Schools, robotics clubs and hobbyists want a small walking humanoid that they build and repair themselves. We are a small specialist maker selling through dealers. We need a servo-driven biped kit with a turning head and two claws. It must walk forwards and sideways, stand on one leg for a second or two at each step, and pick up small objects.

Buyers assemble it with screwdrivers, hex keys and spanners. Dealers stock the spares, so few different parts are better than many. It is used indoors, dry, on tables and smooth floors. One switch on the robot must cut all drives. The battery must come out for charging without tools.

It must accept the standard-size hobby servo and the accessories that customers already own:

- case 40.4 x 20 x 36.7 mm, ear holes on 49.5 x 10 mm
- 25-tooth output, 10.1 mm from the middle of the case, with a 20 mm disc
- disc pattern of four M3 holes on a 14 mm circle
- three-pin plugs at 2.54 mm pitch
- supply of 5 to 7 V

| Target or limit | Value |
|---|---|
| Driven axes, claws included | 19 |
| Servo outputs on the controller | 32 |
| Standing height | 460 mm at most |
| Mass with battery | 2.7 kg at most |
| Payload in each claw, arm held level | 0.1 kg |
| Width of object gripped | up to 45 mm |
| Battery voltage, nominal, for the dealers' chargers | 6.6 V |
| Walking on one charge | 15 minutes at least |
| Volume | 300 kits a year |
| Cost of parts and making | 450 euros at most |

## Design

**What one leg has to hold**

The hardest moment is standing on one leg. At the limits, the robot weighs 2.7 kg and carries 0.2 kg. I allow 0.5 kg for each leg below the hip. Trunk, head, arms and load, 1.9 kg, then hang 45 mm from the standing hip's roll axis, and the lifted leg hangs 90 mm from it: (1.9 x 0.045 + 0.5 x 0.09) x 9.81 = 1.3 N m. A deeply bent knee carries about 2.6 kg on at most the thigh's 58.7 mm, which is 1.5 N m.

A standard servo of the 2.0 N m grade covers both for a second or two, though its steady torque is only a third of that, 0.67 N m. A 1.3 N m grade would have nothing left at the hip. All 19 servos are the same type, so dealers stock one.

**Spending nineteen axes**

The head takes one axis. Each arm takes four: shoulder pitch, shoulder roll, elbow and claw. That leaves five for each leg: roll and pitch at hip and ankle, and the knee. A hip that also turns about the vertical is the alternative. Within 19 axes it would replace an ankle axis, and the sole could no longer stay flat through a step, or an elbow, and the claw would lose much of its reach. The robot therefore turns by sliding its feet.

The soles are 64 x 120 mm and reach 60 mm ahead of and behind the leg's pitch axes. It walks by stored steps, without a tilt sensor.

**Frame: few bent shapes, used often**

Moulded limbs would look smoother, but each shape needs a tool that 300 kits must pay for. Milled brackets waste most of the block. Laser-cut, bent sheet needs only simple jigs. Five shapes make 37 brackets: 16 cradles, 15 U brackets in three forms and six L brackets. All repeat the disc's hole pattern, so customers' own parts fit.

The frame's brackets are 2 mm aluminium 5052-H32, which takes a 2 mm inside radius. Flat thigh links and claw plates are 6061-T6, which is stronger and needn't bend. The frame's sheet comes to about 0.7 kg; steel of the same thickness would add some 1.3 kg and break the mass limit.

**One joint, repeated**

A servo's ears are bolted to two tabs of its cradle. One cheek of a U bracket is screwed to the disc. Hung on the disc alone, the 24 N above a standing hip would act 26 mm from the disc's face and load the servo's bearings with 0.6 N m. So 14 joints have an idler opposite: a flanged 3 x 8 x 4 mm bearing in the second cheek, on an M3 stud in the cradle's wall. The head, the two shoulder pitch joints and the claws' driven cranks do without it and hang on the servo's own bearings.

The stud goes in after the U is in place, so no bracket is sprung open during assembly. The bearing seats are reamed in line to 8.03 mm, and the bearing slips in by hand.

**Bracket length against height**

A cradle's long end reaches 39 mm from the output axis. Where it points at the U's web, as at hip pitch and elbow, a short U with 30 mm inside would be struck. These joints get the long U, with 50 mm inside. Using long ones throughout the leg would raise the robot by about 80 mm, past the limit, so the other joints use the 32 mm U. The shin joins a short and a slanted U. Their webs tilt 19 degrees, atan(22/64), which brings knee and ankle into one vertical line.

**Claws that close flat**

Jaws on single pivots are simpler, but they meet a wide object at an angle and push it out. Here each finger hangs on a crank and a parallel guide link, both 30 mm long. The servo turns one crank, and teeth drive the other. At 60 degrees the opening is 2 x 30 x sin 60 = 52 mm.

At steady torque each jaw presses with at least 0.67 / (2 x 0.03) = 11 N. Holding 0.1 kg at a friction of 0.2 needs 2.5 N. If only the far jaw is blocked at stall, the teeth carry 2.0 / 0.015 = 133 N. At one tip, 4 mm above a root 2.2 mm thick, it is 121 N and gives 6 x 121 x 4 / (2.5 x 2.2 x 2.2) = 240 MPa. That is the yield strength of 6061-T6, before the notch at the sharp root counts: the cranks need shorter teeth with rounded roots, or thicker plate. The pivots run on turned steel bushes, not on screw threads.

With the arm level, the shoulder roll holds 0.22 N m for the payload and about 0.32 N m for the arm itself: 0.54 N m, under the steady rating.

**Power without a regulator**

Two lithium iron phosphate cells give 6.6 V, and 7 V when charged, all within the servos' range. A higher-voltage pack would need a regulator for 19 x 2.5 = 47.5 A. A 1.7 Ah, 30C pack can supply 51 A. At an assumed 4 A for walking it lasts 1.7 / 4 x 60 = 25 minutes, less some reserve.

If all servos started together, some 30 milliohms in pack and leads would take 47.5 x 0.03 = 1.4 V: the supply would dip to about 5.2 V, and to 4.6 V when the pack is down to 6 V. The controller's program must therefore start at most seven at a time, and the stored steps allow for the short delays; neither is in the design yet. With the other twelve at a steady 0.8 A, the loss is (7 x 2.5 + 12 x 0.8) x 0.03 = 0.8 V, which leaves 5.2 V, to be measured on a nearly empty pack because the 30 milliohms are assumed.

The pack lies in the waist, in a sintered nylon bay that also holds 16 nuts and covers their screw tips. The chest switch opens the transistors in the servo supply without the processor's help.

**Board and leads**

Two headers of 3 x 16 pins give 32 outputs on a 63 x 45 mm board, upright behind the chest. Leg leads climb behind the hips, and arm leads pass behind the shoulders. Four clips on the back plate hold 16 of the 19 leads, so that the limbs don't pull on the plugs; those of the hip rolls and the head run straight to the board.

**Assembly and service**

The waist comes first, with chest, head and bay, then hip and shoulder seats, back plate and battery. Each leg is built from the foot up and hung as a unit. Arms follow, then controller and plugs. Every servo is centred before its disc goes on; the shoulder rolls' discs are set with the arm 70 degrees out, the middle of their range. To charge, the user raises the right arm, pulls the plugs, opens one strap and slides the pack out.

**Check against the brief**

- Axes: met, 19. Outputs: met, 32.
- Servo and accessory interfaces: met in size. The 5 V floor of the supply is missed, at 4.6 V, until the program limits starts to seven; the sum then gives 5.2 V on a nearly empty pack, to be measured.
- Height: met, 416 mm against 460 mm.
- Mass: met on estimate, at 2.1 kg; with every screw and lead it may reach 2.4 kg, against 2.7 kg. To be weighed.
- One-leg stance: torque suffices briefly, 1.3 and 1.5 N m against 2.0 N m, or 1.7 N m at 5.2 V. A hip loaded half the time heats as at 1.3 x √0.5 = 0.92 N m, above the steady 0.67 N m: it needs a stronger servo, or the steps need rests. Heating over many steps is to be tested.
- Walking forwards and sideways: the axes allow both, but balance over one sole isn't shown. It must be worked out for each stored step, then tested on tables and smooth floors.
- Picking up: the hanging claws end 153 mm above the floor. Whether they reach it with the robot bent and in balance is to be worked out.
- Payload: servo torque suffices, 0.54 against 0.67 N m. With the arm straight out, the shoulder pitch servo's own bearings also take about 0.7 N m of tilting load; to be tested. Unless the servo's maker allows that load, this joint needs an idler too.
- Object width: met, 52 mm against 45 mm.
- Voltage: met, 6.6 V nominal. Chargers must stop at 7 V; the usual 3.6 V a cell gives 7.2 V, too much for the servos.
- Walking time: about 20 minutes expected; to be tested.
- Drive switch: provided for in the circuit; to be tested.
- Hand-tool assembly: met if the clinch nuts, clinch studs and ear sleeves are pressed in, and the chest switch is soldered to its wires, before delivery.
- Tool-free battery removal: met.
- Volume: suits laser cutting, bending and sintering without dedicated moulds.
- Cost: not costed; a priced parts list is needed before release. Shared brackets, one servo type and no regulator serve it.

Some weak spots stay open, and the client has yet to be asked about them. Hanging claws are in the way of the legs, so an arm must be raised before hip roll, elbow or jaws move far. Without brakes, the robot sags when switched off. Tooth play of 0.3 mm lets the far jaw move 0.6 mm. If a claw is blocked while its elbow stalls, the forearm's L bracket may bend slightly; it needs thicker sheet or a rib. The servo plugs aren't keyed; a resistor in each signal line protects the processor from a reversed one.

design.py (build123d, millimetres) builds the pieces and their assembly, and ends with product, the parts list, where each made piece names the folder of its shop programs. Its other words: bodies: what moves as one, the first standing still; joins: how the copies of a body hold; joints: a tree, each at 0 in the pose drawn; flexible: thin and springy; loops: pins that close a linkage; couples: gears, screws, belts and cables; cables: drawn only; order: each copy with the way it comes from, and how far; show: about six seconds of the product at work; yearly: how many are made in a year; spec: the ratings, loads, sizes and flows of such a product; drives: what moves each axis; tools: tool points with their payload; balances: it walks, flies, swims or balances. Part 1 of 2:

FILE: design.py
"""A 19-axis servo biped with two claws: bent aluminium brackets, standard servos and a 32-channel controller."""
import math

from build123d import *


# Sheet, and the hole pattern that every bracket shares with the 25T servo disc
SHEET, HARD = "aluminium 5052-H32", "aluminium 6061-T6"  # for bent brackets and soles; for flat links and teeth
T, BEND_R = 2, 2
WIDTH = 25  # of U brackets, L brackets and links
PILOT, PATTERN_R, M3_HOLE = 8, 7, 3.2
SEAT, LEAD_IN = PILOT + 0.03, 0.3  # in the cheeks of the U brackets: reamed for the bearing to slip in by hand
CROSS = [(PATTERN_R, 0), (0, PATTERN_R), (-PATTERN_R, 0), (0, -PATTERN_R)]

# Standard-size servo; z = 0 is the underside of its ears, the output's axis is z, the lead leaves at +x
SERVO_L, SERVO_W, SERVO_UP, SERVO_DOWN = 40.4, 20, 10, 26.7
OFFSET = 10.1  # output from the middle of the case
EAR_L, EAR_W, EAR_T, EAR_HOLE = 54.5, 19, 2.5, 4.4
EAR_X, EAR_Y = 24.75, 5
EARS = [(x - OFFSET, y) for x in (-EAR_X, EAR_X) for y in (-EAR_Y, EAR_Y)]
SLEEVE_D = 4.5  # pressed into each ear hole: it centres the M3 screw and takes its squeeze
COLLAR_D, COLLAR_TOP = 13, 11.6
SPLINE_D, SPLINE_ROOT, SPLINE_TEETH, SPLINE_TOP = 5.9, 5.4, 25, 15.4
GROMMET_L, CASE_SCREW_IN, CASE_NOTCH = 2, 2.2, 1.8
LEAD_X, LEAD_Z = SERVO_L / 2 - OFFSET + GROMMET_L, -22
DISC_D, DISC_T, DISC_HUB, DISC_H, DISC_FACE = 20, 2.5, 9, 4.8, 17

# Cradle; y runs from the back of its wall toward the servo's output
CRADLE_L, CRADLE_D, CRADLE_H = 58, 37, 25.5
WALL_L, TAB_GAP, TAB_Y, TAB_H, WING_Y = 42, 41, 33, 24, 7.5
RELIEF_W, RELIEF_Y = 2, 27.5
AXIS_H = 14.5  # servo's axis above the underside of the base
MID_Y = 24  # the two side patterns: in the middle plane of the U bracket
THIRD = 10.5  # the middle pattern lies so much nearer the wall
THIRD_Y = MID_Y - THIRD
WING_HOLE = 4
WINGS = [(x, y) for x in (-EAR_X, EAR_X) for y in (MID_Y - 10, MID_Y)]

# U brackets: reach is from the outside of the web to the axis
SPAN = 56
SHORT, LONG, SLANT, SLANT_SIDE, SLANT_ANGLE = 32, 52, 32, 22, 45
CHEEK_HOLES, WEB_HOLE = (18, 35), 21
L_FOOT, L_UP = AXIS_H + T, 25  # patterns of the L bracket from its outside corner
LINK_PITCH = 38.5
WAIST_L, WAIST_H, WAIST_D, WAIST_PITCH = 91, 28, 44, 35
WAIST_WINDOW, WAIST_WINDOW_Z = (40, 24), 25  # between the hips
FOOT_W, FOOT_TOE, FOOT_HEEL, FOOT_R = 64, 70, 50, 8
FOOT_HOLE, FOOT_HOLE_X = 15, 13
FOOT_ROWS = (-52, -25, 36)
FOOT_WINDOW, FOOT_WINDOW_Y = (36, 22), 4  # under the cradle, which stiffens the sole there
SINK_D, SINK_HOLE = 6.7, 3.4  # for ISO 10642 M3

# Idler: flanged ball bearing F693ZZ, 3 x 8 x 4, on an M3 stud in a clinch nut
BEARING_W, FLANGE_D, FLANGE_T, SHIM_T, STUD_L = 4, 9.5, 0.9, 1, 12
CLINCH_HOLE, CLINCH_D, CLINCH_H, CLINCH_SHANK = 4.2, 6.3, 1.5, 0.9
NUT_FLATS, NUT_H, WASHER_T = 5.5, 1.5, 0.5  # thin nuts, ISO 4035

# Claw; the gears' centres lie on x, the fingers point to -y
CLAW_T, CLAW_TOP = 2.5, 25.5
MODULE, TEETH, BACKLASH = 1.5, 20, 0.15
GEAR_X, HUB_R = MODULE * TEETH / 2, 12.5
CRANK, CRANK_W, CRANK_BLEND, GUIDE_W, EYE_R = 30, 9, 10, 3.5, 4
GUIDE_X, GUIDE_Y = 5, -21
TIP, JAW_FROM, JAW_TO, JAW_GAP, JAW_TURN = 27, 23, 32, 0.2, 60
SQUEEZE = 3  # degrees that the servo is sent past shut, so that the jaws press on thin work
ARM_W, ARM_END, WINDOW = 18, 53.5, (19, 8)
POST_L, SPACER_L = 9, 3
EYE_HOLE, PIVOT_PLAY, END_PLAY, BUSH_FLANGE, BUSH_FLANGE_T = 4.6, 0.04, 0.2, 7, 0.5  # the eyes are reamed
BUSH_D, BUSH_L = EYE_HOLE - PIVOT_PLAY, CLAW_T + END_PLAY
BUSH_STEEL = "stainless steel 303"
CRANK_Z = CLAW_T + SPACER_L
ANGLE_T, ANGLE_W, ANGLE_LEG, ANGLE_OUT = 1.5, 20, 10, 11
ANGLE_X, ANGLE_DROP = 5, 6

# Back plate and electrics; heights are from the top of the waist
BOARD_W, BOARD_L, BOARD_T, BOARD_R, BOARD_Z = 45, 63, 1.6, 2, 12
BOARD_HOLES = [(x, y) for x in (-17, 17) for y in (-28, 28)]
PIN_PITCH, CHANNELS, HEADER_X, HEADER_H, PIN_H, PIN_W, PIN_HOLE = 2.54, 16, 17, 2.5, 6, 0.64, 1
PLUG_L, WRAP_D = 14, 4
PACK_VOLTS = 6.6  # two LiFePO4 cells: 7 V charged, 6 V empty, all within the servos' range
XT_W, XT_T, XT_SOCKET, XT_PLUG, XT_TONGUE, XT_PITCH, XT_HOLE = 15.8, 8.2, 16, 8, 7.5, 7.2, 4.5  # XT60 connector
XT_Y, POWER_D = -26, 3.5  # its place on the board, and 14 AWG silicone wire
PH_SOCKET, PH_TONGUE, PH_HEAD, PH_PITCH = (5.9, 7.6, 4.8), (4.9, 5, 3.6), (5.8, 1.9, 4.4), 2  # JST PH connector, two poles
PH_AT, SWITCH_WIRE_D = (-8.5, 27.6), 1.2
XH_PLUG, BALANCE_D = (7.5, 9.8, 4.1), 1.6  # JST XH balance plug, three poles
BACK_T, BACK_W, BACK_BAR, BACK_BOTTOM = 1.5, 78, (22, 59), -23
BACK_NOTCHES = ((50, 47), (24, 39))  # width and floor: behind the chest, and for the switch's wires
VENT_D, VENT_PITCH, VENT_GRID = 3.2, 5, (8, 10)
CLIP_D, CLIP_W, CLIP_T, CLIP_LEGS, CLIP_X, CLIP_END, CLIP_STUD = 10, 10, 1.2, 2.6, 13, 18, 8  # P-clip for four wrapped leads
ARM_CLIP, LEG_CLIP = (44, 53), (29, -17)  # axes of the bundles
STUD_HOLE = 3  # for M3 clinch studs
STUDS = [(ARM_CLIP[0] - CLIP_X, ARM_CLIP[1]), (LEG_CLIP[0] + CLIP_X, LEG_CLIP[1])]
SWITCH_D, SWITCH_BUSH, SWITCH_PIVOT, SWITCH_CASE, SWITCH_THROW = 6, 9, 6.9, (13.2, 8, 9.7), 25

# Battery and its bay; the origin lies in the middle of the waist, between the patterns of its flanges
BATTERY, BATTERY_PLAY = (86, 36, 16), 0.4
BAY_L, BAY_T, BAY_WALL, BAY_LIP, BAY_PLAY = 92, 1, 1.5, 2, 0.1
BOSS_D, POCKET_PLAY, TIP_ROOM = 8, 0.1, 1.1  # round the nuts and under the screws' tips
BAY_WINDOW, BAY_VENT = (70, 9), (26, 11)
OUTLET, OUTLET_Z, HOLDER_X, HOLDER_L = (13, 4.5), 5.5, -36, 5  # for the power leads and the balance plug
STRAP_W, STRAP_T, STRAP_Y = 10, 1, -18
BAY_NYLON = "PA12"

# Standing pose, degrees
SPLAY = 2.3  # each leg outward, soles flat
ARM_FORWARD, ARM_OUT, FOREARM_OUT = {"right": 4, "left": 0}, {"right": 1.5, "left": 1}, {"right": 2, "left": 1.5}

# Places that follow; the frame is that of the robot with straight legs and hanging arms
SHIN = math.hypot(SHORT + SLANT, SLANT_SIDE)
SHIN_TILT = math.degrees(math.atan2(SLANT_SIDE, SHORT + SLANT))
THIGH = LINK_PITCH + 2 * OFFSET
HIP_X = WAIST_PITCH + OFFSET
LEG = SHORT + LONG + THIGH + SHIN + AXIS_H + SHORT
HIP_Z = T + AXIS_H + LEG * math.cos(math.radians(SPLAY)) + THIRD * math.sin(math.radians(SPLAY))
WAIST_TOP = HIP_Z + AXIS_H + WAIST_H
TRUNK_Y = THIRD  # the waist's patterns, the head's axis and the shoulders' axes
SHOULDER_X = WAIST_PITCH - L_FOOT + T + MID_Y
SHOULDER_Z = WAIST_TOP + L_UP + 2 * OFFSET
BACK_HOLES = [(s * (SHOULDER_X - THIRD), L_UP + OFFSET + z) for s in (-1, 1) for z in (-PATTERN_R, PATTERN_R)]
BAY_BACK, BAY_SIDE = WAIST_D - SHORT - BAY_WALL, BATTERY[2] / 2 + BATTERY_PLAY  # inner faces of the bay's back wall and shelves
BATTERY_AT = Vector(BAY_L / 2 - BAY_WALL - BATTERY[0] / 2, BAY_BACK - BATTERY[1] / 2, 0)
HOLDER_AT = Vector(HOLDER_X, BAY_BACK + BAY_WALL + BAY_T + XH_PLUG[1] / 2, OUTLET_Z + OUTLET[1] / 2 + BAY_T + XH_PLUG[2] / 2)  # the floor of the balance plug's holder
BAY_NUTS = [(s * WAIST_PITCH + x, y) for s in (-1, 1) for x, y in CROSS]
PINS = [(x * PIN_PITCH, (k - (CHANNELS - 1) / 2) * PIN_PITCH) for x in (-1, 0, 1) for k in range(CHANNELS)]
UP = (Align.CENTER, Align.CENTER, Align.MIN)
DOWN = (Align.CENTER, Align.CENTER, Align.MAX)


# ---------------------------------------------------------------- shared sketches

def pattern(centre=PILOT, turn=0):
    """The disc pattern: a centre hole and four M3 holes on a 14 mm circle."""
    with BuildSketch() as holes:
        Circle(centre / 2)
        with PolarLocations(PATTERN_R, 4, start_angle=turn):
            Circle(M3_HOLE / 2)
    return holes.sketch


def bent_section(plane, width, height, legs=2, t=T):
    """Section of a channel, or with one leg of an angle: its outside lies on v = 0 and its first leg on u = 0."""
    r = t * BEND_R / T
    with BuildSketch(plane) as section:
        Rectangle(width, height, align=Align.MIN)
        with Locations((t, t)):
            Rectangle(width - legs * t, height, align=Align.MIN, mode=Mode.SUBTRACT)
        fillet([v for v in section.vertices() if abs(v.Y - t) < 1e-6 and v.X < width - t / 2], r)
        fillet([v for v in section.vertices() if abs(v.Y) < 1e-6 and (legs == 2 or v.X < t)], r + t)
    return section.sketch


def cheek(reach, side=0):
    """A U bracket's cheek, seen along its axis; the web lies on v = 0."""
    slant = SLANT_ANGLE if side else 0
    along = Vector(math.sin(math.radians(slant)), math.cos(math.radians(slant)))
    axis, half = Vector(side, reach), WIDTH / 2
    with BuildSketch(Plane.YZ) as outline:
        if side:
            across, knee = Vector(along.Y, -along.X) * half, reach - side * along.Y / along.X
            mitre = half * math.tan(math.radians(slant / 2))
            Polygon((-half, 0), (half, 0), (half, knee - mitre), axis + across, axis - across, (-half, knee + mitre), align=None)
        else:
            Rectangle(WIDTH, reach, align=(Align.CENTER, Align.MIN))
        with Locations(axis):
            Circle(half)
            add(pattern(SEAT, slant), mode=Mode.SUBTRACT)
        with Locations(*[axis - along * d for d in CHEEK_HOLES if d < reach - 10]):
            Circle(M3_HOLE / 2, mode=Mode.SUBTRACT)
    return outline.sketch


def round_end(plane, centre):
    """A leg of the L bracket: it runs along v to a pattern and a round end."""
    with BuildSketch(plane) as leg:
        Rectangle(WIDTH, centre, align=(Align.CENTER, Align.MIN))
        with Locations((0, centre)):
            Circle(WIDTH / 2)
            add(pattern(), mode=Mode.SUBTRACT)
    return leg.sketch


def spline(play=0):
    """The 25-tooth, 5.9 mm servo spline."""
    radii = (SPLINE_D / 2 + play, SPLINE_ROOT / 2 + play)
    with BuildSketch() as star:
        Polygon(*[Vector(radii[k % 2], 0).rotate(Axis.Z, 180 * k / SPLINE_TEETH) for k in range(2 * SPLINE_TEETH)], align=None)
    return star.sketch


# ---------------------------------------------------------------- frame: 2 mm aluminium, black anodised

def u_bracket(reach, side=0):
    """Web on z = 0, cheeks upward, the axis along x."""
    with BuildPart() as bracket:
        extrude(bent_section(Plane.XZ.shift_origin((-SPAN / 2, 0, 0)), SPAN, reach + WIDTH), amount=2 * WIDTH, both=True)
        extrude(cheek(reach, side), amount=SPAN, both=True, mode=Mode.INTERSECT)
        with BuildSketch():
            add(pattern())
            with Locations((-WEB_HOLE, 0), (WEB_HOLE, 0)):
                Circle(M3_HOLE / 2)
        extrude(amount=T, mode=Mode.SUBTRACT)
        seats = [e for e in bracket.edges().filter_by(GeomType.CIRCLE) if abs(2 * e.radius - SEAT) < 1e-3]
        chamfer([e for e in seats if abs(e.arc_center.X) > (SPAN - T) / 2], LEAD_IN)
    return bracket.part


def make_short_u():
    return u_bracket(SHORT)


def make_long_u():
    return u_bracket(LONG)


def make_slanted_u():
    return u_bracket(SLANT, SLANT_SIDE)


def make_cradle():
    """Base on z = 0; the wall behind the servo and the two tabs for its ears stand up."""
    corner = BEND_R + T
    with BuildPart() as cradle:
        with BuildSketch() as base:
            with Locations((0, WING_Y)):
                Rectangle(CRADLE_L, TAB_Y - corner - WING_Y, align=(Align.CENTER, Align.MIN))
            with Locations((0, corner)):
                Rectangle(WALL_L, WING_Y, align=(Align.CENTER, Align.MIN))
                Rectangle(TAB_GAP - 2 * RELIEF_W, CRADLE_D - corner, align=(Align.CENTER, Align.MIN))
            fillet([v for v in base.vertices() if v.Y > CRADLE_D - 1 or (abs(v.X) > CRADLE_L / 2 - 1 and v.Y < WING_Y + 1)], 3)
            with Locations(*[(s * (TAB_GAP - RELIEF_W) / 2, RELIEF_Y + 3) for s in (-1, 1)]):
                SlotOverall(6, RELIEF_W, rotation=90, mode=Mode.SUBTRACT)  # bend reliefs
            with Locations((-OFFSET, MID_Y), (OFFSET, MID_Y), (0, THIRD_Y)):
                add(pattern(), mode=Mode.SUBTRACT)
            with Locations(*WINGS):
                Circle(WING_HOLE / 2, mode=Mode.SUBTRACT)
        extrude(amount=T)
        extrude(bent_section(Plane.YZ, corner + 0.5, CRADLE_H, legs=1), amount=WALL_L / 2, both=True)
        tab_w = (CRADLE_L - TAB_GAP) / 2
        for x in (-TAB_GAP / 2, CRADLE_L / 2):
            extrude(bent_section(Plane((x, TAB_Y, 0), x_dir=(0, -1, 0), z_dir=(-1, 0, 0)), corner + 0.5, TAB_H, legs=1), amount=tab_w)
        fillet([e for e in cradle.edges().filter_by(Axis.Y) if e.center().Z > TAB_H - 1], 2)
        with BuildSketch(Plane.XZ):
            with Locations((-OFFSET, AXIS_H), (OFFSET, AXIS_H)):
                add(pattern(CLINCH_HOLE))  # either centre takes the idler's clinch nut
        extrude(amount=-T, mode=Mode.SUBTRACT)
        with BuildSketch(Plane.XZ.offset(-TAB_Y)):
            with Locations(*[(x + OFFSET, AXIS_H + y) for x, y in EARS]):
                Circle(M3_HOLE / 2)  # standard servo, 49.5 x 10
        extrude(amount=T, mode=Mode.SUBTRACT)
    return cradle.part


def make_l_bracket():
    """Foot on z = 0 toward +x, upright on x = 0."""
    with BuildPart() as bracket:
        extrude(round_end(Plane(origin=(0, 0, 0), x_dir=(0, -1, 0), z_dir=(0, 0, 1)), L_FOOT), amount=BEND_R + T)
        extrude(round_end(Plane.YZ, L_UP), amount=BEND_R + T)
        extrude(bent_section(Plane.XZ, L_FOOT + WIDTH, L_UP + WIDTH, legs=1), amount=WIDTH, both=True, mode=Mode.INTERSECT)
    return bracket.part


def make_waist():
    """Web on z = 0, its length along y; chest and hips bolt to the flanges."""
    with BuildPart() as waist:
        extrude(bent_section(Plane.XZ.shift_origin((-WAIST_H / 2, 0, 0)), WAIST_H, WAIST_D), amount=WAIST_L / 2, both=True)
        fillet(waist.edges().filter_by(Axis.X).group_by(Axis.Z)[-1], 4)
        with BuildSketch():
            with GridLocations(0, WAIST_PITCH, 1, 3):
                add(pattern())
        extrude(amount=T, mode=Mode.SUBTRACT)
        with BuildSketch(Plane.YZ):
            with Locations((0, SHORT)):
                with GridLocations(WAIST_PITCH, 0, 3, 1):
                    add(pattern())
        extrude(amount=WAIST_H, mode=Mode.SUBTRACT)
        with BuildSketch(Plane.YZ):  # the lower flange
            with Locations((-WAIST_PITCH, SHORT), (WAIST_PITCH, SHORT)):
                add(pattern())
            with Locations((0, WAIST_WINDOW_Z)):
                RectangleRounded(*WAIST_WINDOW, 4)
        extrude(amount=-WAIST_H, mode=Mode.SUBTRACT)
    return waist.part


def make_thigh_link():
    with BuildPart() as link:
        with BuildSketch():
            SlotCenterToCenter(LINK_PITCH, WIDTH)
            with GridLocations(LINK_PITCH, 0, 2, 1):
                add(pattern(), mode=Mode.SUBTRACT)
        extrude(amount=T)
    return link.part


def make_foot():
    """Sole on z = 0, toe toward -y; the origin lies between the cradle's two side patterns."""
    with BuildPart() as foot:
        with BuildSketch():
            with Locations((0, (FOOT_HEEL - FOOT_TOE) / 2)):
                RectangleRounded(FOOT_W, FOOT_TOE + FOOT_HEEL, FOOT_R)
            with Locations(*[(x, y) for x in (-FOOT_HOLE_X, FOOT_HOLE_X) for y in FOOT_ROWS]):
                Circle(FOOT_HOLE / 2, mode=Mode.SUBTRACT)
            with Locations((0, FOOT_WINDOW_Y)):
                RectangleRounded(*FOOT_WINDOW, 4, mode=Mode.SUBTRACT)
        extrude(amount=T)
        with Locations(*[Location((x, MID_Y - y, 0), (180, 0, 0)) for x, y in WINGS]):
            CounterSinkHole(SINK_HOLE / 2, SINK_D / 2, counter_sink_angle=90)  # heads flush with the sole
    return foot.part


def make_back_plate():
    """Perforated."""
    with BuildPart() as plate:
        with BuildSketch() as outline:
            with Locations((0, BACK_BAR[1])):
                Rectangle(BACK_W, BACK_BAR[1] - BACK_BAR[0], align=(Align.CENTER, Align.MAX))
                Rectangle(BOARD_W, BACK_BAR[1] - BACK_BOTTOM, align=(Align.CENTER, Align.MAX))
            with Locations((0, LEG_CLIP[1])):
                Rectangle(2 * (LEG_CLIP[0] + CLIP_END), 2 * (LEG_CLIP[1] - BACK_BOTTOM))
            for width, floor in BACK_NOTCHES:
                with Locations((0, floor)):
                    Rectangle(width, BACK_BAR[1], align=(Align.CENTER, Align.MIN), mode=Mode.SUBTRACT)
            fillet(outline.vertices(), 1.5)
            with Locations(*BACK_HOLES, *[(x, BOARD_Z + y) for x, y in BOARD_HOLES]):
                Circle(M3_HOLE / 2, mode=Mode.SUBTRACT)
            with Locations(*[(s * x, y) for s in (-1, 1) for x, y in STUDS]):
                Circle(STUD_HOLE / 2, mode=Mode.SUBTRACT)
            with Locations((0, BOARD_Z)):
                with GridLocations(VENT_PITCH, VENT_PITCH, *VENT_GRID):
                    Circle(VENT_D / 2, mode=Mode.SUBTRACT)
        extrude(amount=BACK_T)
    return plate.part


# ---------------------------------------------------------------- battery bay: sintered black nylon

def make_battery_bay():
    """Lines the waist and is open toward -x. Its shelves cover the screws' tips, its bosses hold their nuts, and its back wall props the flanges"""
    half_h, shelf, front = WAIST_H / 2 - T - BAY_PLAY, BAY_SIDE + BAY_T, BAY_BACK - BATTERY[1] - BATTERY_PLAY
    bossed = -PATTERN_R - BOSS_D / 2 - BAY_T  # in front of this the shelves are as long as the battery, for the strap to lie on its ends
    with BuildPart() as bay:
        with BuildSketch():
            with Locations((0, BAY_BACK)):
                Rectangle(BAY_L, BAY_BACK - bossed, align=(Align.CENTER, Align.MAX))
            with Locations((BATTERY_AT.X, BAY_BACK)):
                Rectangle(BATTERY[0], BAY_BACK - front + BAY_T, align=(Align.CENTER, Align.MAX))
            with Locations((BATTERY_AT.X, STRAP_Y)):
                RectangleRounded(*BAY_WINDOW, 2, mode=Mode.SUBTRACT)
        extrude(amount=shelf, both=True)
        with BuildSketch(Plane.YZ.offset(BAY_L / 2 - BAY_WALL)):  # the battery's room, and the opening between the lips
            with Locations((BAY_BACK, 0)):
                Rectangle(BAY_BACK - front, 2 * BAY_SIDE, align=(Align.MAX, Align.CENTER))
                Rectangle(WAIST_D, 2 * (BAY_SIDE - BAY_LIP), align=(Align.MAX, Align.CENTER))
        extrude(amount=-BAY_L, mode=Mode.SUBTRACT)
        with Locations((0, BAY_BACK, 0)):
            Box(BAY_L, BAY_WALL, 2 * half_h, align=(Align.CENTER, Align.MIN, Align.CENTER))
        with BuildSketch(Plane.XZ.offset(-BAY_BACK)):  # a slot for the power leads, which slide in with the battery, and a vent
            with Locations((-BAY_L / 2, OUTLET_Z)):
                SlotOverall(2 * OUTLET[0], OUTLET[1])
            RectangleRounded(*BAY_VENT, 2)
        extrude(amount=-BAY_WALL, mode=Mode.SUBTRACT)
        for side in (Plane.XY, Plane.XY.rotated((180, 0, 0))):
            with BuildSketch(side.offset(half_h)):
                with Locations(*BAY_NUTS):
                    Circle(BOSS_D / 2)
            extrude(amount=shelf - half_h)
            with BuildSketch(side.offset(half_h)):
                with Locations(*BAY_NUTS):
                    RegularPolygon((NUT_FLATS + POCKET_PLAY) / 2, 6, major_radius=False, rotation=30)
            extrude(amount=BAY_PLAY - NUT_H, mode=Mode.SUBTRACT)
            with BuildSketch(side.offset(half_h)):
                with Locations(*BAY_NUTS):
                    Circle(SINK_HOLE / 2)
            extrude(amount=BAY_PLAY - NUT_H - TIP_ROOM, mode=Mode.SUBTRACT)
        with BuildSketch(Plane.YZ.offset(HOLDER_X - HOLDER_L)):  # a holder for the balance plug
            with Locations((HOLDER_AT.Y, HOLDER_AT.Z)):
                Rectangle(XH_PLUG[1] + 2 * BAY_T, XH_PLUG[2] + 2 * BAY_T)
        extrude(amount=HOLDER_L + BAY_T)
        with Locations(HOLDER_AT):
            Box(*XH_PLUG, align=(Align.MAX, Align.CENTER, Align.CENTER), mode=Mode.SUBTRACT)
    return bay.part


# ---------------------------------------------------------------- claw: 2.5 mm aluminium, clear anodised

def make_claw_base():
    with BuildPart() as base:
        with BuildSketch() as outline:
            half = [(GUIDE_X + CRANK_W / 2, GUIDE_Y - CRANK_W / 2), (GEAR_X + 6, -2), (GEAR_X + 6, 3), (ANGLE_W / 2, CLAW_TOP - 4), (ANGLE_W / 2, CLAW_TOP - 0.5)]
            Polygon(*half, *[(-x, y) for x, y in half[::-1]], align=None)
            with Locations((-GEAR_X, 0)):
                Circle(HUB_R)
                Rectangle(ARM_END - GEAR_X, ARM_W, align=(Align.MAX, Align.CENTER))
            fillet([v for v in outline.vertices() if v.X < 1 - ARM_END or v.X > GEAR_X or v.Y < GUIDE_Y], 3)
            with Locations((-GEAR_X, 0)):
                Circle(DISC_D / 2 - 1, mode=Mode.SUBTRACT)  # clears the servo's collar and the tips of the disc screws
                with Locations(*EARS):
                    Circle(M3_HOLE / 2, mode=Mode.SUBTRACT)
                with Locations((-HUB_R - WINDOW[0] / 2, 0)):
                    RectangleRounded(*WINDOW, 1, mode=Mode.SUBTRACT)
            with Locations((GEAR_X, 0), (0, 13.5), *[(s * x, y) for s in (-1, 1) for x, y in ((GUIDE_X, GUIDE_Y), (ANGLE_X, CLAW_TOP - ANGLE_DROP))]):
                Circle(M3_HOLE / 2, mode=Mode.SUBTRACT)
            with Locations((0, -12.5)):
                Circle(3.25, mode=Mode.SUBTRACT)
        extrude(amount=CLAW_T)
    return base.part


def tooth():
    """One involute tooth on +x, 20 degrees; each flank is an arc through three points of the involute."""
    pitch = MODULE * TEETH / 2
    base, involute = pitch * math.cos(math.radians(20)), lambda a: math.tan(a) - a
    half = lambda r: math.degrees((math.pi * MODULE / 2 - BACKLASH) / (2 * pitch) + involute(math.radians(20)) - involute(math.acos(min(base / r, 1))))
    flank = lambda s, r: Vector(r, 0).rotate(Axis.Z, s * half(r))
    root, tip = HUB_R - 0.5, pitch + MODULE
    with BuildSketch() as outline:
        with BuildLine():
            for s in (-1, 1):
                Line(flank(s, root), flank(s, base))
                ThreePointArc(flank(s, base), flank(s, pitch + MODULE / 4), flank(s, tip))
            Line(flank(-1, tip), flank(1, tip))
            Line(flank(-1, root), flank(1, root))
        make_face()
    return outline.sketch


def crank(first, count, outer):
    """A toothed crank with its arm toward -y; count teeth, the first at that angle from +x. On the outer side the arm blends into the hub."""
    with BuildSketch() as outline:
        Circle(HUB_R)
        with Locations((0, -CRANK / 2)):
            SlotCenterToCenter(CRANK, CRANK_W, rotation=90)
        fillet([v for v in outline.vertices() if v.X * outer > 0 and -HUB_R < v.Y < -HUB_R / 2], CRANK_BLEND)
        with Locations(*[Rot(0, 0, first + k * 360 / TEETH) for k in range(count)]):
            add(tooth())
        with Locations((0, PATTERN_R), (0, -PATTERN_R)):
            Circle(M3_HOLE / 2, mode=Mode.SUBTRACT)
        with Locations((0, -CRANK)):
            Circle(EYE_HOLE / 2, mode=Mode.SUBTRACT)
    return outline.sketch


def make_driven_crank():
    with BuildPart() as driven:
        extrude(crank(-2.5 * 360 / TEETH, 9, -1), amount=CLAW_T)
        Hole(PILOT / 2)  # clears the head of the disc's centre screw
    return driven.part


def make_idler_crank():
    with BuildPart() as idler:
        extrude(crank(90, 8, 1), amount=CLAW_T)
        Hole(EYE_HOLE / 2)
    return idler.part


def make_guide_link():
    with BuildPart() as link:
        with BuildSketch() as outline:
            Rectangle(GUIDE_W, CRANK, align=(Align.CENTER, Align.MAX))
            with Locations((0, 0), (0, -CRANK)):
                Circle(EYE_R)
            fillet([v for v in outline.vertices() if abs(abs(v.X) - GUIDE_W / 2) < 1e-6], 2)
            with Locations((0, 0), (0, -CRANK)):
                Circle(EYE_HOLE / 2, mode=Mode.SUBTRACT)
        extrude(amount=CLAW_T)
    return link.part


def make_pivot_bush():
    """Clamped by the pivot's screw, so that the screw isn't bent and the link runs clear of its thread; the flange's underside lies on z = 0."""
    with BuildPart() as bush:
        Cylinder(BUSH_D / 2, BUSH_L, align=DOWN)
        Cylinder(BUSH_FLANGE / 2, BUSH_FLANGE_T, align=UP)
        Hole(M3_HOLE / 2)
    return bush.part


def make_finger():
    """One of the two plates of a finger; the origin is the guide link's pivot, the jaw faces -x."""
    pin, jaw = (GEAR_X - GUIDE_X, -GUIDE_Y), JAW_GAP / 2 - GUIDE_X
    with BuildPart() as finger:
        with BuildSketch() as outline:
            Polygon((jaw, -JAW_TO), (4.5, -JAW_TO), (5.5, -4), (pin[0] + 3, pin[1] - 2), pin, (-0.3, 0), (-0.3, 4 - JAW_FROM), (jaw, -JAW_FROM), align=None)
            fillet([v for v in outline.vertices() if v.X > 0 and v.Y < 0], 4)
            SlotCenterPoint((pin[0] / 2, pin[1] / 2), pin, 2 * EYE_R)
            with Locations(pin, (0, 0), (0, -TIP)):
                Circle(M3_HOLE / 2, mode=Mode.SUBTRACT)
        extrude(amount=CLAW_T)
    return finger.part


def make_claw_angle():
    """Its flange lies on z = 0 toward +x, under the forearm; its leg lies on x = 0, against the claw's base."""
    with BuildPart() as angle:
        extrude(bent_section(Plane.XZ, ANGLE_OUT, ANGLE_LEG, legs=1, t=ANGLE_T), amount=ANGLE_W / 2, both=True)
        fillet(angle.edges().filter_by(Axis.Z).group_by(Axis.X)[-1], 7)
        fillet(angle.edges().filter_by(Axis.X).group_by(Axis.Z)[-1], 2)
        with Locations((PATTERN_R - CLAW_T / 2, 0, ANGLE_T)):
            Hole(M3_HOLE / 2)
        with BuildSketch(Plane.YZ):
            with Locations((-ANGLE_X, ANGLE_DROP), (ANGLE_X, ANGLE_DROP)):
                Circle(M3_HOLE / 2)
        extrude(amount=ANGLE_T, mode=Mode.SUBTRACT)
    return angle.part


# ---------------------------------------------------------------- controller

def make_controller():
    """The bare 63 x 45 board: 32 servo channels on two three-row headers."""
    with BuildPart() as board:
        with BuildSketch():
            RectangleRounded(BOARD_W, BOARD_L, BOARD_R)
            with Locations(*BOARD_HOLES):
                Circle(M3_HOLE / 2, mode=Mode.SUBTRACT)
            with Locations((0, XT_Y)):
                with GridLocations(XT_PITCH, 0, 2, 1):
                    Circle(XT_HOLE / 2, mode=Mode.SUBTRACT)
        extrude(amount=BOARD_T)
    return board.part


# ---------------------------------------------------------------- bought parts

def make_servo_case():
    near, far = SERVO_L / 2 - OFFSET, -SERVO_L / 2 - OFFSET
    with BuildPart() as case:
        with BuildSketch(Plane.XY.offset(-SERVO_DOWN)):
            with Locations((-OFFSET, 0)):
                RectangleRounded(SERVO_L, SERVO_W, 1.5)
        extrude(amount=SERVO_DOWN + SERVO_UP)
        chamfer(case.edges().group_by(Axis.Z)[0], 0.6)
        with BuildSketch(Plane.XZ):  # the gear cover's sloped ends
            Polygon((far - 1, SERVO_UP - 4.5), (far + 4, SERVO_UP + 0.5), (far - 1, SERVO_UP + 0.5), align=None)
            Polygon((near + 1, SERVO_UP - 3), (near + 1, SERVO_UP + 0.5), (near - 2.5, SERVO_UP + 0.5), align=None)
        extrude(amount=SERVO_W, both=True, mode=Mode.SUBTRACT)
        for z in (-3, -18):  # seams between gear cover, middle and floor
            with BuildSketch(Plane.XY.offset(z)):
                with Locations((-OFFSET, 0)):
                    Rectangle(SERVO_L + 1, SERVO_W + 1)
                    RectangleRounded(SERVO_L - 0.5, SERVO_W - 0.5, 1.25, mode=Mode.SUBTRACT)
            extrude(amount=0.3, mode=Mode.SUBTRACT)
        with BuildSketch():
            with Locations((-OFFSET, 0)):
                RectangleRounded(EAR_L, EAR_W, 1.5)
            with Locations(*EARS):
                Circle(EAR_HOLE / 2, mode=Mode.SUBTRACT)
            with Locations(*[(x + math.copysign(2, x), y) for x, y in EARS]):
                Rectangle(4, 2.4, mode=Mode.SUBTRACT)
        extrude(amount=EAR_T)
        with BuildSketch(Plane.XZ):  # a rib on each ear
            Polygon((far - 6.5, EAR_T), (near + 6.5, EAR_T), (near, EAR_T + 2), (far, EAR_T + 2), align=None)
        extrude(amount=0.7, both=True)
        with Locations((0, 0, SERVO_UP)):
            Cylinder(COLLAR_D / 2, COLLAR_TOP - SERVO_UP, align=UP)
            with Locations((-7, 0)):
                Cylinder(4.5, 1, align=UP)  # over the middle gear's pin
            with Locations((-19.5, 0)):
                Box(13, 17, 0.4, mode=Mode.SUBTRACT)  # the label's recess
        with Locations((0, 0, COLLAR_TOP)):
            Hole(SPLINE_D / 2 + 0.05, 4)
        with BuildSketch(Plane.YZ.offset(near)):  # the lead's grommet
            with Locations((0, LEAD_Z)):
                RectangleRounded(7, 5.4, 1.2)
        extrude(amount=GROMMET_L, taper=18)
        with BuildSketch(Plane.XY.offset(-SERVO_DOWN)):  # the four case screws lie in notches at the floor's corners
            with Locations((-OFFSET, 0)):
                with GridLocations(SERVO_L, SERVO_W, 2, 2):
                    RectangleRounded(4 * CASE_SCREW_IN, 4 * CASE_SCREW_IN, CASE_SCREW_IN)
        extrude(amount=CASE_NOTCH, mode=Mode.SUBTRACT)
        with Locations((-OFFSET, 0, CASE_NOTCH - SERVO_DOWN)):
            with GridLocations(SERVO_L - 2 * CASE_SCREW_IN, SERVO_W - 2 * CASE_SCREW_IN, 2, 2):
                Cylinder(1.6, 1.3, align=DOWN)
                with Locations((0, 0, -1.3)):
                    for turn in (0, 90):
                        Box(2, 0.5, 1.2, rotation=(0, 0, turn), mode=Mode.SUBTRACT)
    return case.part


def make_servo_output():
    with BuildPart() as output:
        with Locations((0, 0, COLLAR_TOP - 4)):
            Cylinder(SPLINE_D / 2, 4.4, align=UP)
        with BuildSketch(Plane.XY.offset(COLLAR_TOP)):
            add(spline())
        extrude(amount=SPLINE_TOP - COLLAR_TOP)
        with Locations((0, 0, SPLINE_TOP)):
            Hole(1.5, 6)
    return output.part


def make_disc():
    """25T aluminium servo disc; its face lies on z = 0."""
    with BuildPart() as disc:
        Cylinder(DISC_D / 2, DISC_T, align=DOWN)
        chamfer(disc.edges().filter_by(GeomType.CIRCLE), 0.3)
        Cylinder(DISC_HUB / 2, DISC_H, align=DOWN)
        with BuildSketch(Plane.XY.offset(SPLINE_TOP - DISC_FACE)):
            add(spline(0.02))
        extrude(amount=-DISC_H, mode=Mode.SUBTRACT)
        Hole(M3_HOLE / 2)
        with Locations(*CROSS):
            Hole(1.5)
    return disc.part


def pan_screw(length):
    """ISO 7045 M3."""
    d, head, high = 3, 5.6, 2.4
    with BuildPart() as screw:
        Cylinder(head / 2, high, align=UP)
        fillet(screw.edges().group_by(Axis.Z)[-1], 0.55 * high)
        Cylinder(d / 2, length, align=DOWN)
        with Locations((0, 0, high)):
            for turn in (0, 90):
                Box(d, d / 4, high, rotation=(0, 0, turn), mode=Mode.SUBTRACT)
    return screw.part


def key_socket(z, flats, depth):
    with BuildPart() as socket:
        with BuildSketch(Plane.XY.offset(z)):
            RegularPolygon(flats / 2, 6, major_radius=False)
        extrude(amount=-depth)
    return socket.part


def button_screw(length):
    """ISO 7380 M3."""
    with BuildPart() as screw:
        Cylinder(2.85, 1.65, align=UP)
        fillet(screw.edges().group_by(Axis.Z)[-1], 1.4)
        Cylinder(1.5, length, align=DOWN)
        add(key_socket(1.65, 2, 1.1), mode=Mode.SUBTRACT)
    return screw.part


def sunk_screw(length):
    """ISO 10642 M3."""
    with BuildPart() as screw:
        Cone(1.5, SINK_D / 2, SINK_D / 2 - 1.5, align=DOWN)
        Cylinder(1.5, length, align=DOWN)
        add(key_socket(0, 2, 1.1), mode=Mode.SUBTRACT)
    return screw.part


def make_stud():
    """ISO 4026 M3."""
    with BuildPart() as stud:
        Cylinder(1.5, STUD_L, align=DOWN)
        add(key_socket(0, 1.5, 2), mode=Mode.SUBTRACT)
    return stud.part


def hexagon(d, flats, high):
    """A nut, standing on z = 0."""
    with BuildPart() as nut:
        with BuildSketch():
            RegularPolygon(flats / 2, 6, major_radius=False)
            Circle(d / 2, mode=Mode.SUBTRACT)
        extrude(amount=high)
    return nut.part


def make_clinch_nut():
    """Self-clinching M3 nut; its body stands on z = 0."""
    with BuildPart() as nut:
        Cylinder(CLINCH_D / 2, CLINCH_H, align=UP)
        Cylinder(CLINCH_HOLE / 2, CLINCH_SHANK, align=DOWN)
        Hole(1.5)
    return nut.part


def make_clinch_stud():
    """Self-clinching M3 stud, flush with the sheet on z = 0; its head is left out"""
    with BuildPart() as stud:
        Cylinder(1.5, CLIP_STUD, align=UP)
    return stud.part


def make_clip():
    """Nylon P-clip, drawn closed; the bundle runs along y above x = 0, the screw is at +x."""
    centre, upper = CLIP_D / 2 + CLIP_T, CLIP_LEGS - CLIP_T
    with BuildPart() as clip:
        with BuildSketch(Plane.XZ):
            with Locations((0, centre)):
                Circle(centre)
            Rectangle(CLIP_END, CLIP_LEGS, align=Align.MIN)
            with Locations((0, centre)):
                Circle(CLIP_D / 2, mode=Mode.SUBTRACT)
            with Locations((0, CLIP_T)):
                Rectangle(CLIP_END, upper - CLIP_T, align=Align.MIN, mode=Mode.SUBTRACT)
        extrude(amount=CLIP_W / 2, both=True)
        fillet(clip.edges().filter_by(Axis.Z).group_by(Axis.X)[-1], 4)
        with Locations((CLIP_X, 0, CLIP_LEGS)):
            Hole(2.2)
    return clip.part


def make_standoff():
    with BuildPart() as standoff:
        Cylinder(0.59 * NUT_FLATS, POST_L, align=UP)
        chamfer(standoff.edges().filter_by(GeomType.CIRCLE), 0.08 * NUT_FLATS)
        with BuildSketch():
            RegularPolygon(NUT_FLATS / 2, 6, major_radius=False, rotation=30)
        extrude(amount=POST_L, mode=Mode.INTERSECT)
        Cylinder(1.5, POST_L, align=UP, mode=Mode.SUBTRACT)
    return standoff.part


def make_lock_nut():
    """ISO 10511 M3."""
    with BuildPart() as nut:
        Cylinder(2.6, 4, align=UP)
        fillet(nut.edges().group_by(Axis.Z)[-1], 0.5)
        add(hexagon(3, NUT_FLATS, 2.4))
        Hole(1.5)
    return nut.part


def ring(bore, outside, high):
    with BuildPart() as washer:
        Cylinder(outside / 2, high, align=UP)
        Hole(bore / 2)
    return washer.part


def make_bearing_outer():
    """Outer ring and shields of the 3 x 8 x 4 bearing, flange upward."""
    with BuildPart() as outer:
        Cylinder(PILOT / 2, BEARING_W, align=UP)
        with Locations((0, 0, BEARING_W)):
            Cylinder(FLANGE_D / 2, FLANGE_T, align=DOWN)
        with Locations((0, 0, 0), (0, 0, BEARING_W)):
            Cylinder(3.4, 0.6, mode=Mode.SUBTRACT)
        Hole(2.35)
    return outer.part


def make_switch():
    """Miniature toggle switch without its lever; the panel's back lies on z = 0."""
    with BuildPart() as switch:
        Box(*SWITCH_CASE, align=DOWN)
        Cylinder(SWITCH_D / 2, SWITCH_BUSH, align=UP)
        with Locations((0, 0, SWITCH_BUSH)):
            Hole(2.2, SWITCH_BUSH - SWITCH_PIVOT + 2.2)
        with Locations((0, 0, -SWITCH_CASE[2]), (4.7, 0, -SWITCH_CASE[2])):
            Box(0.8, 2, 4.2, align=DOWN)  # solder tags
    return switch.part


def make_switch_lever():
    with BuildPart() as lever:
        with Locations(Location((0, 0, SWITCH_PIVOT), (0, -SWITCH_THROW / 2, 0))):
            Sphere(2.16)
            Cone(1, 1.45, 11, align=UP)
            with Locations((0, 0, 11)):
                Sphere(1.5)
    return lever.part


def make_header():
    """Three-row pin header, 2.54 mm pitch; its solder tails are left out"""
    with BuildPart() as header:
        Box(3 * PIN_PITCH, CHANNELS * PIN_PITCH, HEADER_H, align=UP)
        with Locations(*PINS):
            Box(PIN_W, PIN_W, HEADER_H + PIN_H, align=UP)
    return header.part


def make_plug():
    """Three-pin servo plug, 2.54 mm pitch. The open header doesn't key it: turned round, it still has plus in the middle,
    and the channel's 1 k resistor holds what comes back to the processor under 4 mA."""
    with BuildPart() as plug:
        Box(3 * PIN_PITCH, PIN_PITCH - 0.04, PLUG_L, align=UP)
        chamfer(plug.edges().filter_by(Axis.Z).group_by(Axis.Y)[0], 0.5)
        with GridLocations(PIN_PITCH, 0, 3, 1):
            Box(PIN_W, PIN_W, PIN_H + 1, align=UP, mode=Mode.SUBTRACT)
    return plug.part


def xt60(length, inset=0, start=0):
    """The keyed section of an XT60 connector along z; minus is at the chamfered end."""
    with BuildPart() as body:
        with BuildSketch(Plane.XY.offset(start)) as section:
            Rectangle(XT_W - 2 * inset, XT_T - 2 * inset)
            chamfer(section.vertices().group_by(Axis.X)[-1], 2.6 - inset / 2)
        extrude(amount=length)
    return body.part


def make_power_socket():
    """It stands on the board. Its solder pins are left out"""
    with BuildPart() as socket:
        add(xt60(XT_SOCKET))
        add(xt60(XT_TONGUE, 0.8, XT_SOCKET - XT_TONGUE), mode=Mode.SUBTRACT)
    return socket.part


def make_power_plug():
    with BuildPart() as plug:
        add(xt60(XT_PLUG))
        add(xt60(XT_TONGUE, 0.8, -XT_TONGUE))
    return plug.part


def ph_tongue():
    """What a JST PH plug puts into its socket, with its key; it points to -y."""
    with BuildPart() as tongue:
        Box(*PH_TONGUE, align=(Align.CENTER, Align.MAX, Align.CENTER))
        Box(PH_PITCH, PH_TONGUE[1], PH_SOCKET[2] / 2, align=(Align.CENTER, Align.MAX, Align.MIN))
    return tongue.part


def make_switch_socket():
    """It lies on the board, with the middle of its mouth at the origin. Its solder pins are left out"""
    with BuildPart() as socket:
        Box(*PH_SOCKET, align=(Align.CENTER, Align.MAX, Align.CENTER))
        add(ph_tongue(), mode=Mode.SUBTRACT)
    return socket.part


def make_switch_plug():
    with BuildPart() as plug:
        Box(*PH_HEAD, align=(Align.CENTER, Align.MIN, Align.CENTER))
        add(ph_tongue())
    return plug.part


def make_balance_plug():
    """Its three contacts open toward +x, on x = 0."""
    with BuildPart() as plug:
        Box(*XH_PLUG, align=(Align.MAX, Align.CENTER, Align.CENTER))
        with GridLocations(0, 2.5, 1, 3):
            Box(5, 0.9, 0.9, align=(Align.MAX, Align.CENTER, Align.CENTER), mode=Mode.SUBTRACT)
    return plug.part


def make_battery():
    """Two pouch cells and their protection board in shrink sleeve."""
    with BuildPart() as battery:
        Box(*BATTERY)
        fillet(battery.edges(), 1.5)
    return battery.part


def make_battery_strap():
    """Hook-and-loop, lengthwise round the battery and the bay's shelves; it closes at the waist's open end."""
    inside = Vector(BATTERY[0], 2 * (BAY_SIDE + BAY_T))
    with BuildPart() as strap:
        with BuildSketch(Plane.XZ):
            RectangleRounded(inside.X + 2 * STRAP_T, inside.Y + 2 * STRAP_T, STRAP_T)
            Rectangle(inside.X, inside.Y, mode=Mode.SUBTRACT)
        extrude(amount=STRAP_W / 2, both=True)
    return strap.part


# ---------------------------------------------------------------- the robot, link by link

X, Y, Z = Vector(1, 0, 0), Vector(0, 1, 0), Vector(0, 0, 1)
FLIP = Rot(180, 0, 0)
ARM_LEVEL = 90  # a hanging claw is in the way of the leg: hip roll, elbow, jaws and the arm's inward swing need the arm raised
AWAY = 70  # far enough to be clear of a limb
STALL, SPEED = 2.0, 430  # N m and degrees a second at the output of every servo, at 6 V; a third of that torque is for steady use
LOW = "Button screw M3x6"  # where the head lies under a servo, inside the trunk or at the back
places, bodies, joints, drives, joins, loops, couples, tools, cables, leads = {}, {}, [], [], [], [], [], [], [], {}


def frame(origin, x, z):
    return Location(Plane(origin, x_dir=x, z_dir=z))


class Link:
    """A rigid body. Pieces are placed as on the upright robot; pose carries them to where the link stands."""

    def __init__(self, name, pose=Location()):
        self.name, self.pose = name, pose
        bodies[name] = []

    def put(self, piece, at):
        places.setdefault(piece, []).append(self.pose * at)
        bodies[self.name].append(f"{piece}-{len(places[piece])}")
        return bodies[self.name][-1]

    def point(self, at, *local):
        return list((self.pose * at * Pos(*(local or (0, 0, 0)))).position)

    def way(self, at, *local):
        return [b - a for a, b in zip(self.point(at), self.point(at, *local))]

    def hinge(self, joint, link, at, axis, travel, angle=0, **words):
        """The next link, on a hinge through the origin of at; travel counts from the upright robot."""
        joints.append({"name": joint, "type": "hinge", "on": self.name, "moves": link, "at": self.point(at), "axis": self.way(Location(), *axis), "range": [a - angle for a in travel], **words})
        return Link(link, self.pose * Pos(at.position) * Location((0, 0, 0), axis, angle) * Pos(-at.position))

    def step(self, copies, at, *moves):
        """A step of the order; the moves lead from the copies' place outward, in the frame at."""
        return {"put": [copies] if isinstance(copies, str) else copies, "path": [self.way(at, *m) for m in moves]}


def group(name, steps):
    return {"group": name, "steps": steps}


def screws(link, seat, spots, screw, *moves):
    """Screws, or washers, on the frame seat. Every screw, stud and plain nut goes in with medium threadlocker"""
    return [link.step([link.put(screw, seat * Pos(*p)) for p in spots], seat, *(moves or [(0, 0, AWAY)]))]


def bolts(link, seat, spots=CROSS, grip=2 * T, screw="Screw M3x6", nut="Nut M3", screw_way=(), nut_way=((0, 0, -AWAY),), turn=0):
    """Screws with their heads on the frame seat, and their nuts behind the grip."""
    heads = screws(link, seat, spots, screw, *screw_way)
    return heads + [link.step([link.put(nut, seat * Pos(*p, -grip) * FLIP * Rot(0, 0, turn)) for p in spots], seat, *nut_way)]

class Drive:
    """A servo with its disc. Its frame stands on the axis, in the middle plane of the U bracket: z is the way of the output, x that of the lead."""

    def __init__(self, name, origin, out, lead, base=None):
        self.name, self.at = name, frame(origin, lead, out)
        self.ears = self.at * Pos(0, 0, TAB_Y - MID_Y)
        if base is not None:  # the side on which the cradle's base lies
            self.cradle = frame(Vector(origin) - lead * OFFSET + base * AXIS_H - out * MID_Y, base.cross(out), -base)
            self.hand = round(lead.dot(base.cross(out)))  # the end of the cradle that the output is at

    def seat(self, which):
        """The inside of the cradle's base at one of its patterns: 1 at the output, 0 in the middle, -1 at the far end."""
        return self.cradle * Pos(which * self.hand * OFFSET, MID_Y if which else THIRD_Y, T)

    def bring(self, holder, way, idler=True):
        """The cradle comes from that way; the idler's nut is clinched into its wall first."""
        cradle = holder.put("Cradle", self.cradle)
        if not idler:
            return [holder.step(cradle, Location(), way * AWAY)]
        inside = self.at * Pos(0, 0, T - MID_Y)
        nut = holder.put("Clinch nut", inside)
        joins.append([nut, cradle, "press"])
        return [group(f"{self.name} cradle", [{"put": [cradle]}, holder.step(nut, inside, Z * AWAY)]), holder.step(f"@{self.name} cradle", Location(), way * AWAY)]

    def servo(self, holder, turner, at, way, clock=0, sleeved=True):
        """Case on the link holder, output on the link turner; with the sleeves in its ears, it comes in from that way of the frame at."""
        self.holder, self.turner, self.face = holder, turner, self.ears * Pos(0, 0, DISC_FACE) * Rot(0, 0, clock)
        self.case, output = holder.put("Servo", self.ears), turner.put("Servo output", self.ears * Rot(0, 0, clock))
        drives.append({"joint": self.name, "by": [self.case, output], "rated": round(STALL / 3, 2), "peak": STALL, "speed": SPEED, "brake": False})
        leads[self.name] = self
        if not sleeved:
            return [holder.step([self.case, output], at, way * AWAY)]
        sleeves = [holder.put("Ear sleeve", self.ears * Pos(*p)) for p in EARS]
        joins.extend([sleeve, self.case, "press"] for sleeve in sleeves)
        block = [{"put": [self.case, output]}, holder.step(sleeves, self.ears, Z * AWAY)]
        return [group(f"{self.name} servo", block), holder.step(f"@{self.name} servo", at, way * AWAY)]

    def disc(self):
        return [self.turner.step(self.turner.put("Disc", self.face), self.face, Z * AWAY)]

    def centre_screw(self):
        return screws(self.turner, self.face, [(0, 0)], "Screw M3x6")

    def mount(self, holder, turner, clock=0):
        """The servo goes into its cradle, its ears are bolted to the tabs, and the disc goes on the spline."""
        steps = self.servo(holder, turner, self.cradle, Z, clock)
        steps += bolts(holder, self.ears * Pos(0, 0, EAR_T), EARS, EAR_T + T, "Screw M3x8", nut_way=[Z * -8, Y * -self.hand * AWAY])
        return steps + self.disc()

    def close(self):
        """With the U bracket in place: the disc's five screws; opposite, the stud, then shim and bearing slipped over it, and the nut."""
        wall, holder, turner = self.at * Pos(0, 0, -MID_Y) * FLIP, self.holder, self.turner
        race, out = wall * Pos(0, 0, SHIM_T), (0, 0, AWAY)
        return self.centre_screw() + [
            holder.step(holder.put("Stud", wall * Pos(0, 0, STUD_L - T - CLINCH_H)), wall, out),
            holder.step(holder.put("Shim", wall), wall, out),
            holder.step([turner.put("Bearing outer", race), holder.put("Bearing inner", race)], wall, out),
            *screws(turner, self.face * Pos(0, 0, T), CROSS, "Screw M3x5"),
            holder.step(holder.put("Nut M3", race * Pos(0, 0, BEARING_W)), wall, out)]


def fork(drive, toward, reach, side=None):
    """Place of a U bracket on a drive: its web lies that way from the axis, and a slanted one's web is shifted to the side."""
    out = (drive.at * Pos(0, 0, 1)).position - drive.at.position
    origin = drive.at.position + toward * reach + (side * SLANT_SIDE if side is not None else Vector())
    return frame(origin, toward.cross(side) * -1 if side is not None else out, -toward)


def on_web(place):
    return place * Pos(0, 0, T)


def build_leg(side, s):
    """One leg, built aside from the foot up; s is -1 on the robot's right. Gives the steps for the hip's seat, and those for the rest."""
    x, out, world = s * HIP_X, X * s, Location()
    hip_z = HIP_Z - SHORT - LONG
    knee_z, ankle_z = hip_z - THIGH, hip_z - THIGH - SHIN
    hip_roll = Drive(f"{side} hip roll", (x, 0, HIP_Z), -Y, out, Z)
    hip_pitch = Drive(f"{side} hip pitch", (x, 0, hip_z), out, -Z, -Y)
    knee = Drive(f"{side} knee", (x, 0, knee_z), out, -Z, -Y)
    ankle_pitch = Drive(f"{side} ankle pitch", (x, 0, ankle_z), out, -Y, -Z)
    ankle_roll = Drive(f"{side} ankle roll", (x - s * THIRD, OFFSET, ankle_z - AXIS_H - SHORT), -Y, -out, -Z)
    clear = {f"{arm} shoulder roll": ARM_LEVEL for arm in SIDES} | {f"{other} hip roll": 20 for other in SIDES if other != side}
    hip = trunk.hinge(hip_roll.name, f"{side} hip", hip_roll.at, Y * -s, (-15, 70), SPLAY, after=clear)
    thigh = hip.hinge(hip_pitch.name, f"{side} thigh", hip_pitch.at, -X, (-80, 80))
    shin = thigh.hinge(knee.name, f"{side} shin", knee.at, X, (0, 90))
    ankle = shin.hinge(ankle_pitch.name, f"{side} ankle", ankle_pitch.at, -X, (-60, 60))
    foot = ankle.hinge(ankle_roll.name, f"{side} foot", ankle_roll.at, Y * s, (-30, 30), SPLAY)

    sole = Pos(x + s * (OFFSET - THIRD), OFFSET, ankle_roll.at.position.Z - AXIS_H - T)
    steps = [{"put": [foot.put("Foot", sole)]}] + ankle_roll.bring(foot, Z)
    steps += bolts(foot, sole * FLIP, [(u, v - MID_Y) for u, v in WINGS], screw="Sunk screw M3x6")
    steps += ankle_roll.mount(foot, ankle)

    place = fork(ankle_roll, Z, SHORT)
    bracket = ankle.put("Short U", place)
    block = [{"put": [bracket]}] + ankle_pitch.bring(ankle, Z) + bolts(ankle, ankle_pitch.seat(0), screw=LOW)
    block += ankle_pitch.mount(ankle, shin, clock=s * SHIN_TILT)
    steps += [group(f"{side} ankle", block), ankle.step(f"@{side} ankle", world, Z * AWAY)] + ankle_roll.close()

    up = Z.rotate(Axis.X, SHIN_TILT)  # square to the shin's webs
    lower, upper = fork(ankle_pitch, up, SHORT), fork(knee, -up, SLANT, up.cross(X) * -1)
    brackets = shin.put("Short U", lower), shin.put("Slanted U", upper)
    block = [{"put": [brackets[0]]}, shin.step(brackets[1], upper, Z * AWAY)] + bolts(shin, on_web(upper))
    steps += [group(f"{side} shin", block), shin.step(f"@{side} shin", world, up * AWAY)] + ankle_pitch.close()

    block = [{"put": [thigh.put("Thigh link", frame((x, -AXIS_H, hip_z - LINK_PITCH / 2), Z, -Y))]}]
    block += hip_pitch.bring(thigh, Y) + knee.bring(thigh, Y)
    block += bolts(thigh, hip_pitch.seat(1), screw=LOW) + bolts(thigh, knee.seat(-1), screw=LOW)
    block += hip_pitch.mount(thigh, hip) + knee.mount(thigh, shin, clock=SLANT_ANGLE + s * SHIN_TILT)
    steps += [group(f"{side} thigh", block), thigh.step(f"@{side} thigh", world, Z * 2 * AWAY)] + knee.close()

    lower, upper = fork(hip_pitch, Z, LONG), fork(hip_roll, -Z, SHORT)
    brackets = hip.put("Long U", lower), hip.put("Short U", upper)
    block = [{"put": [brackets[0]]}, hip.step(brackets[1], world, Z * AWAY)] + bolts(hip, on_web(upper), screw=LOW)
    steps += [group(f"{side} hip", block), hip.step(f"@{side} hip", world, Z * AWAY)] + hip_pitch.close()

    seat = hip_roll.bring(trunk, -Z) + screws(trunk, hip_roll.seat(0), CROSS, LOW)
    servo = hip_roll.mount(trunk, hip)
    return seat, servo + [group(f"{side} leg", steps), hip.step(f"@{side} leg", world, -Z * AWAY)] + hip_roll.close()


def build_claw(side, forearm, at):
    """The claw in the frame at, jaws shut: two geared cranks, each with a guide link and a finger in a parallelogram."""
    normal, front, back = (at * Pos(0, 0, 1)).position - at.position, (0, 0, AWAY), (0, 0, -AWAY)
    lead = (at * Pos(1, 0, 0)).position - at.position
    servo = Drive(f"{side} claw", (at * Pos(-GEAR_X, 0, -POST_L - EAR_T - TAB_Y + MID_Y)).position, normal, lead)
    plate = at * Pos(-GEAR_X, 0, 0)
    steps = [{"put": [forearm.put("Claw base", at)]}]
    top = at * Pos(0, CLAW_TOP, CLAW_T / 2)
    steps += [forearm.step(forearm.put("Claw angle", top * frame((0, 0, k * CLAW_T / 2), Z * k, -Y)), at, Z * k * AWAY) for k in (1, -1)]
    steps += bolts(forearm, at * Pos(0, CLAW_TOP - ANGLE_DROP, CLAW_T + ANGLE_T), [(-ANGLE_X, 0), (ANGLE_X, 0)], CLAW_T + 2 * ANGLE_T, "Screw M3x8")
    wrist = len(steps)
    steps += [forearm.step([forearm.put("Standoff", plate * Pos(*p, -POST_L)) for p in EARS], at, back)]
    steps += screws(forearm, plate * Pos(0, 0, CLAW_T), EARS, "Screw M3x6")

    def pivot(link, where, between):
        """The steps before and after a link is laid on its pivot: a spacer under it; then the bush, drawn tight by screw and lock nut while the jaws lie flat together."""
        piece, z = between
        flange = at * Pos(*where, CRANK_Z + BUSH_L)
        spacer, bush = link.step(link.put(piece, at * Pos(*where, z)), at, front), link.step(link.put("Pivot bush", flange), at, front)
        return [spacer], [bush] + bolts(link, flange * Pos(0, 0, BUSH_FLANGE_T), [(0, 0)], CRANK_Z + BUSH_L + BUSH_FLANGE_T, "Screw M3x14", "Lock nut")

    cranks, travel = {}, (-SQUEEZE, JAW_TURN)
    for k, word in ((-1, "driven"), (1, "idler")):
        hub, eye, opens = (k * GEAR_X, 0), (k * GUIDE_X, GUIDE_Y), normal * k
        clear = {"after": {f"{side} shoulder roll": ARM_LEVEL}} if k < 0 else {}
        pin, knuckle = (hub[0], -CRANK), (eye[0], GUIDE_Y - CRANK)
        arm = forearm.hinge(servo.name if k < 0 else f"{side} idler", f"{side} {word} crank", at * Pos(*hub), opens, travel, **clear)
        guide = forearm.hinge(f"{side} {word} guide", f"{side} {word} guide", at * Pos(*eye), opens, travel)
        finger = arm.hinge(f"{side} {word} finger", f"{side} {word} finger", at * Pos(*pin), -opens, travel)
        loops.append({"between": [finger.name, guide.name], "at": forearm.point(at, *knuckle, 0), "axis": forearm.way(at, 0, 0, 1)})
        cranks[k] = arm.put(f"{word.capitalize()} crank", at * Pos(*hub, CRANK_Z))
        if k < 0:
            steps += servo.servo(forearm, arm, at, -Z) + screws(forearm, servo.ears * FLIP, EARS, LOW)  # the sleeves set the gears' centres within 0.2
            steps += servo.disc() + servo.centre_screw() + [arm.step(cranks[k], at, front)]
            steps += screws(arm, servo.face * Pos(0, 0, CLAW_T), CROSS[1::2], "Screw M3x5")
        else:
            spacer, bolt = pivot(forearm, hub, ("Spacer", CLAW_T))
            steps += spacer + [arm.step(cranks[k], at, front)] + bolt
        spacer, bolt = pivot(forearm, eye, ("Spacer", CLAW_T))
        steps += spacer + [guide.step(guide.put("Guide link", at * Pos(*eye, CRANK_Z)), at, front)] + bolt
        plates = [finger.put("Finger", at * Pos(*knuckle, (n + (k < 0)) * CLAW_T) * Rot(0, 90 - 90 * k, 0)) for n in (0, 1)]
        block = [{"put": plates[:1]}, finger.step(plates[1], at, front)] + bolts(finger, at * Pos(*knuckle, 2 * CLAW_T), [(0, -TIP)], 2 * CLAW_T, "Screw M3x8")
        pivots = [pivot(finger, where, ("Washer", 2 * CLAW_T)) for where in (pin, knuckle)]
        block += pivots[0][0] + pivots[1][0]
        steps += [group(finger.name, block), finger.step(f"@{finger.name}", at, back)] + pivots[0][1] + pivots[1][1]
    couples.append({"follows": f"{side} idler", "drive": servo.name, "ratio": 1, "between": [cranks[1], cranks[-1]]})
    tools.append({"on": plates[0], "at": forearm.point(at, 0, GUIDE_Y - CRANK - TIP, CLAW_T), "payload_kg": 0.1})
    return steps[:wrist], steps[wrist:]
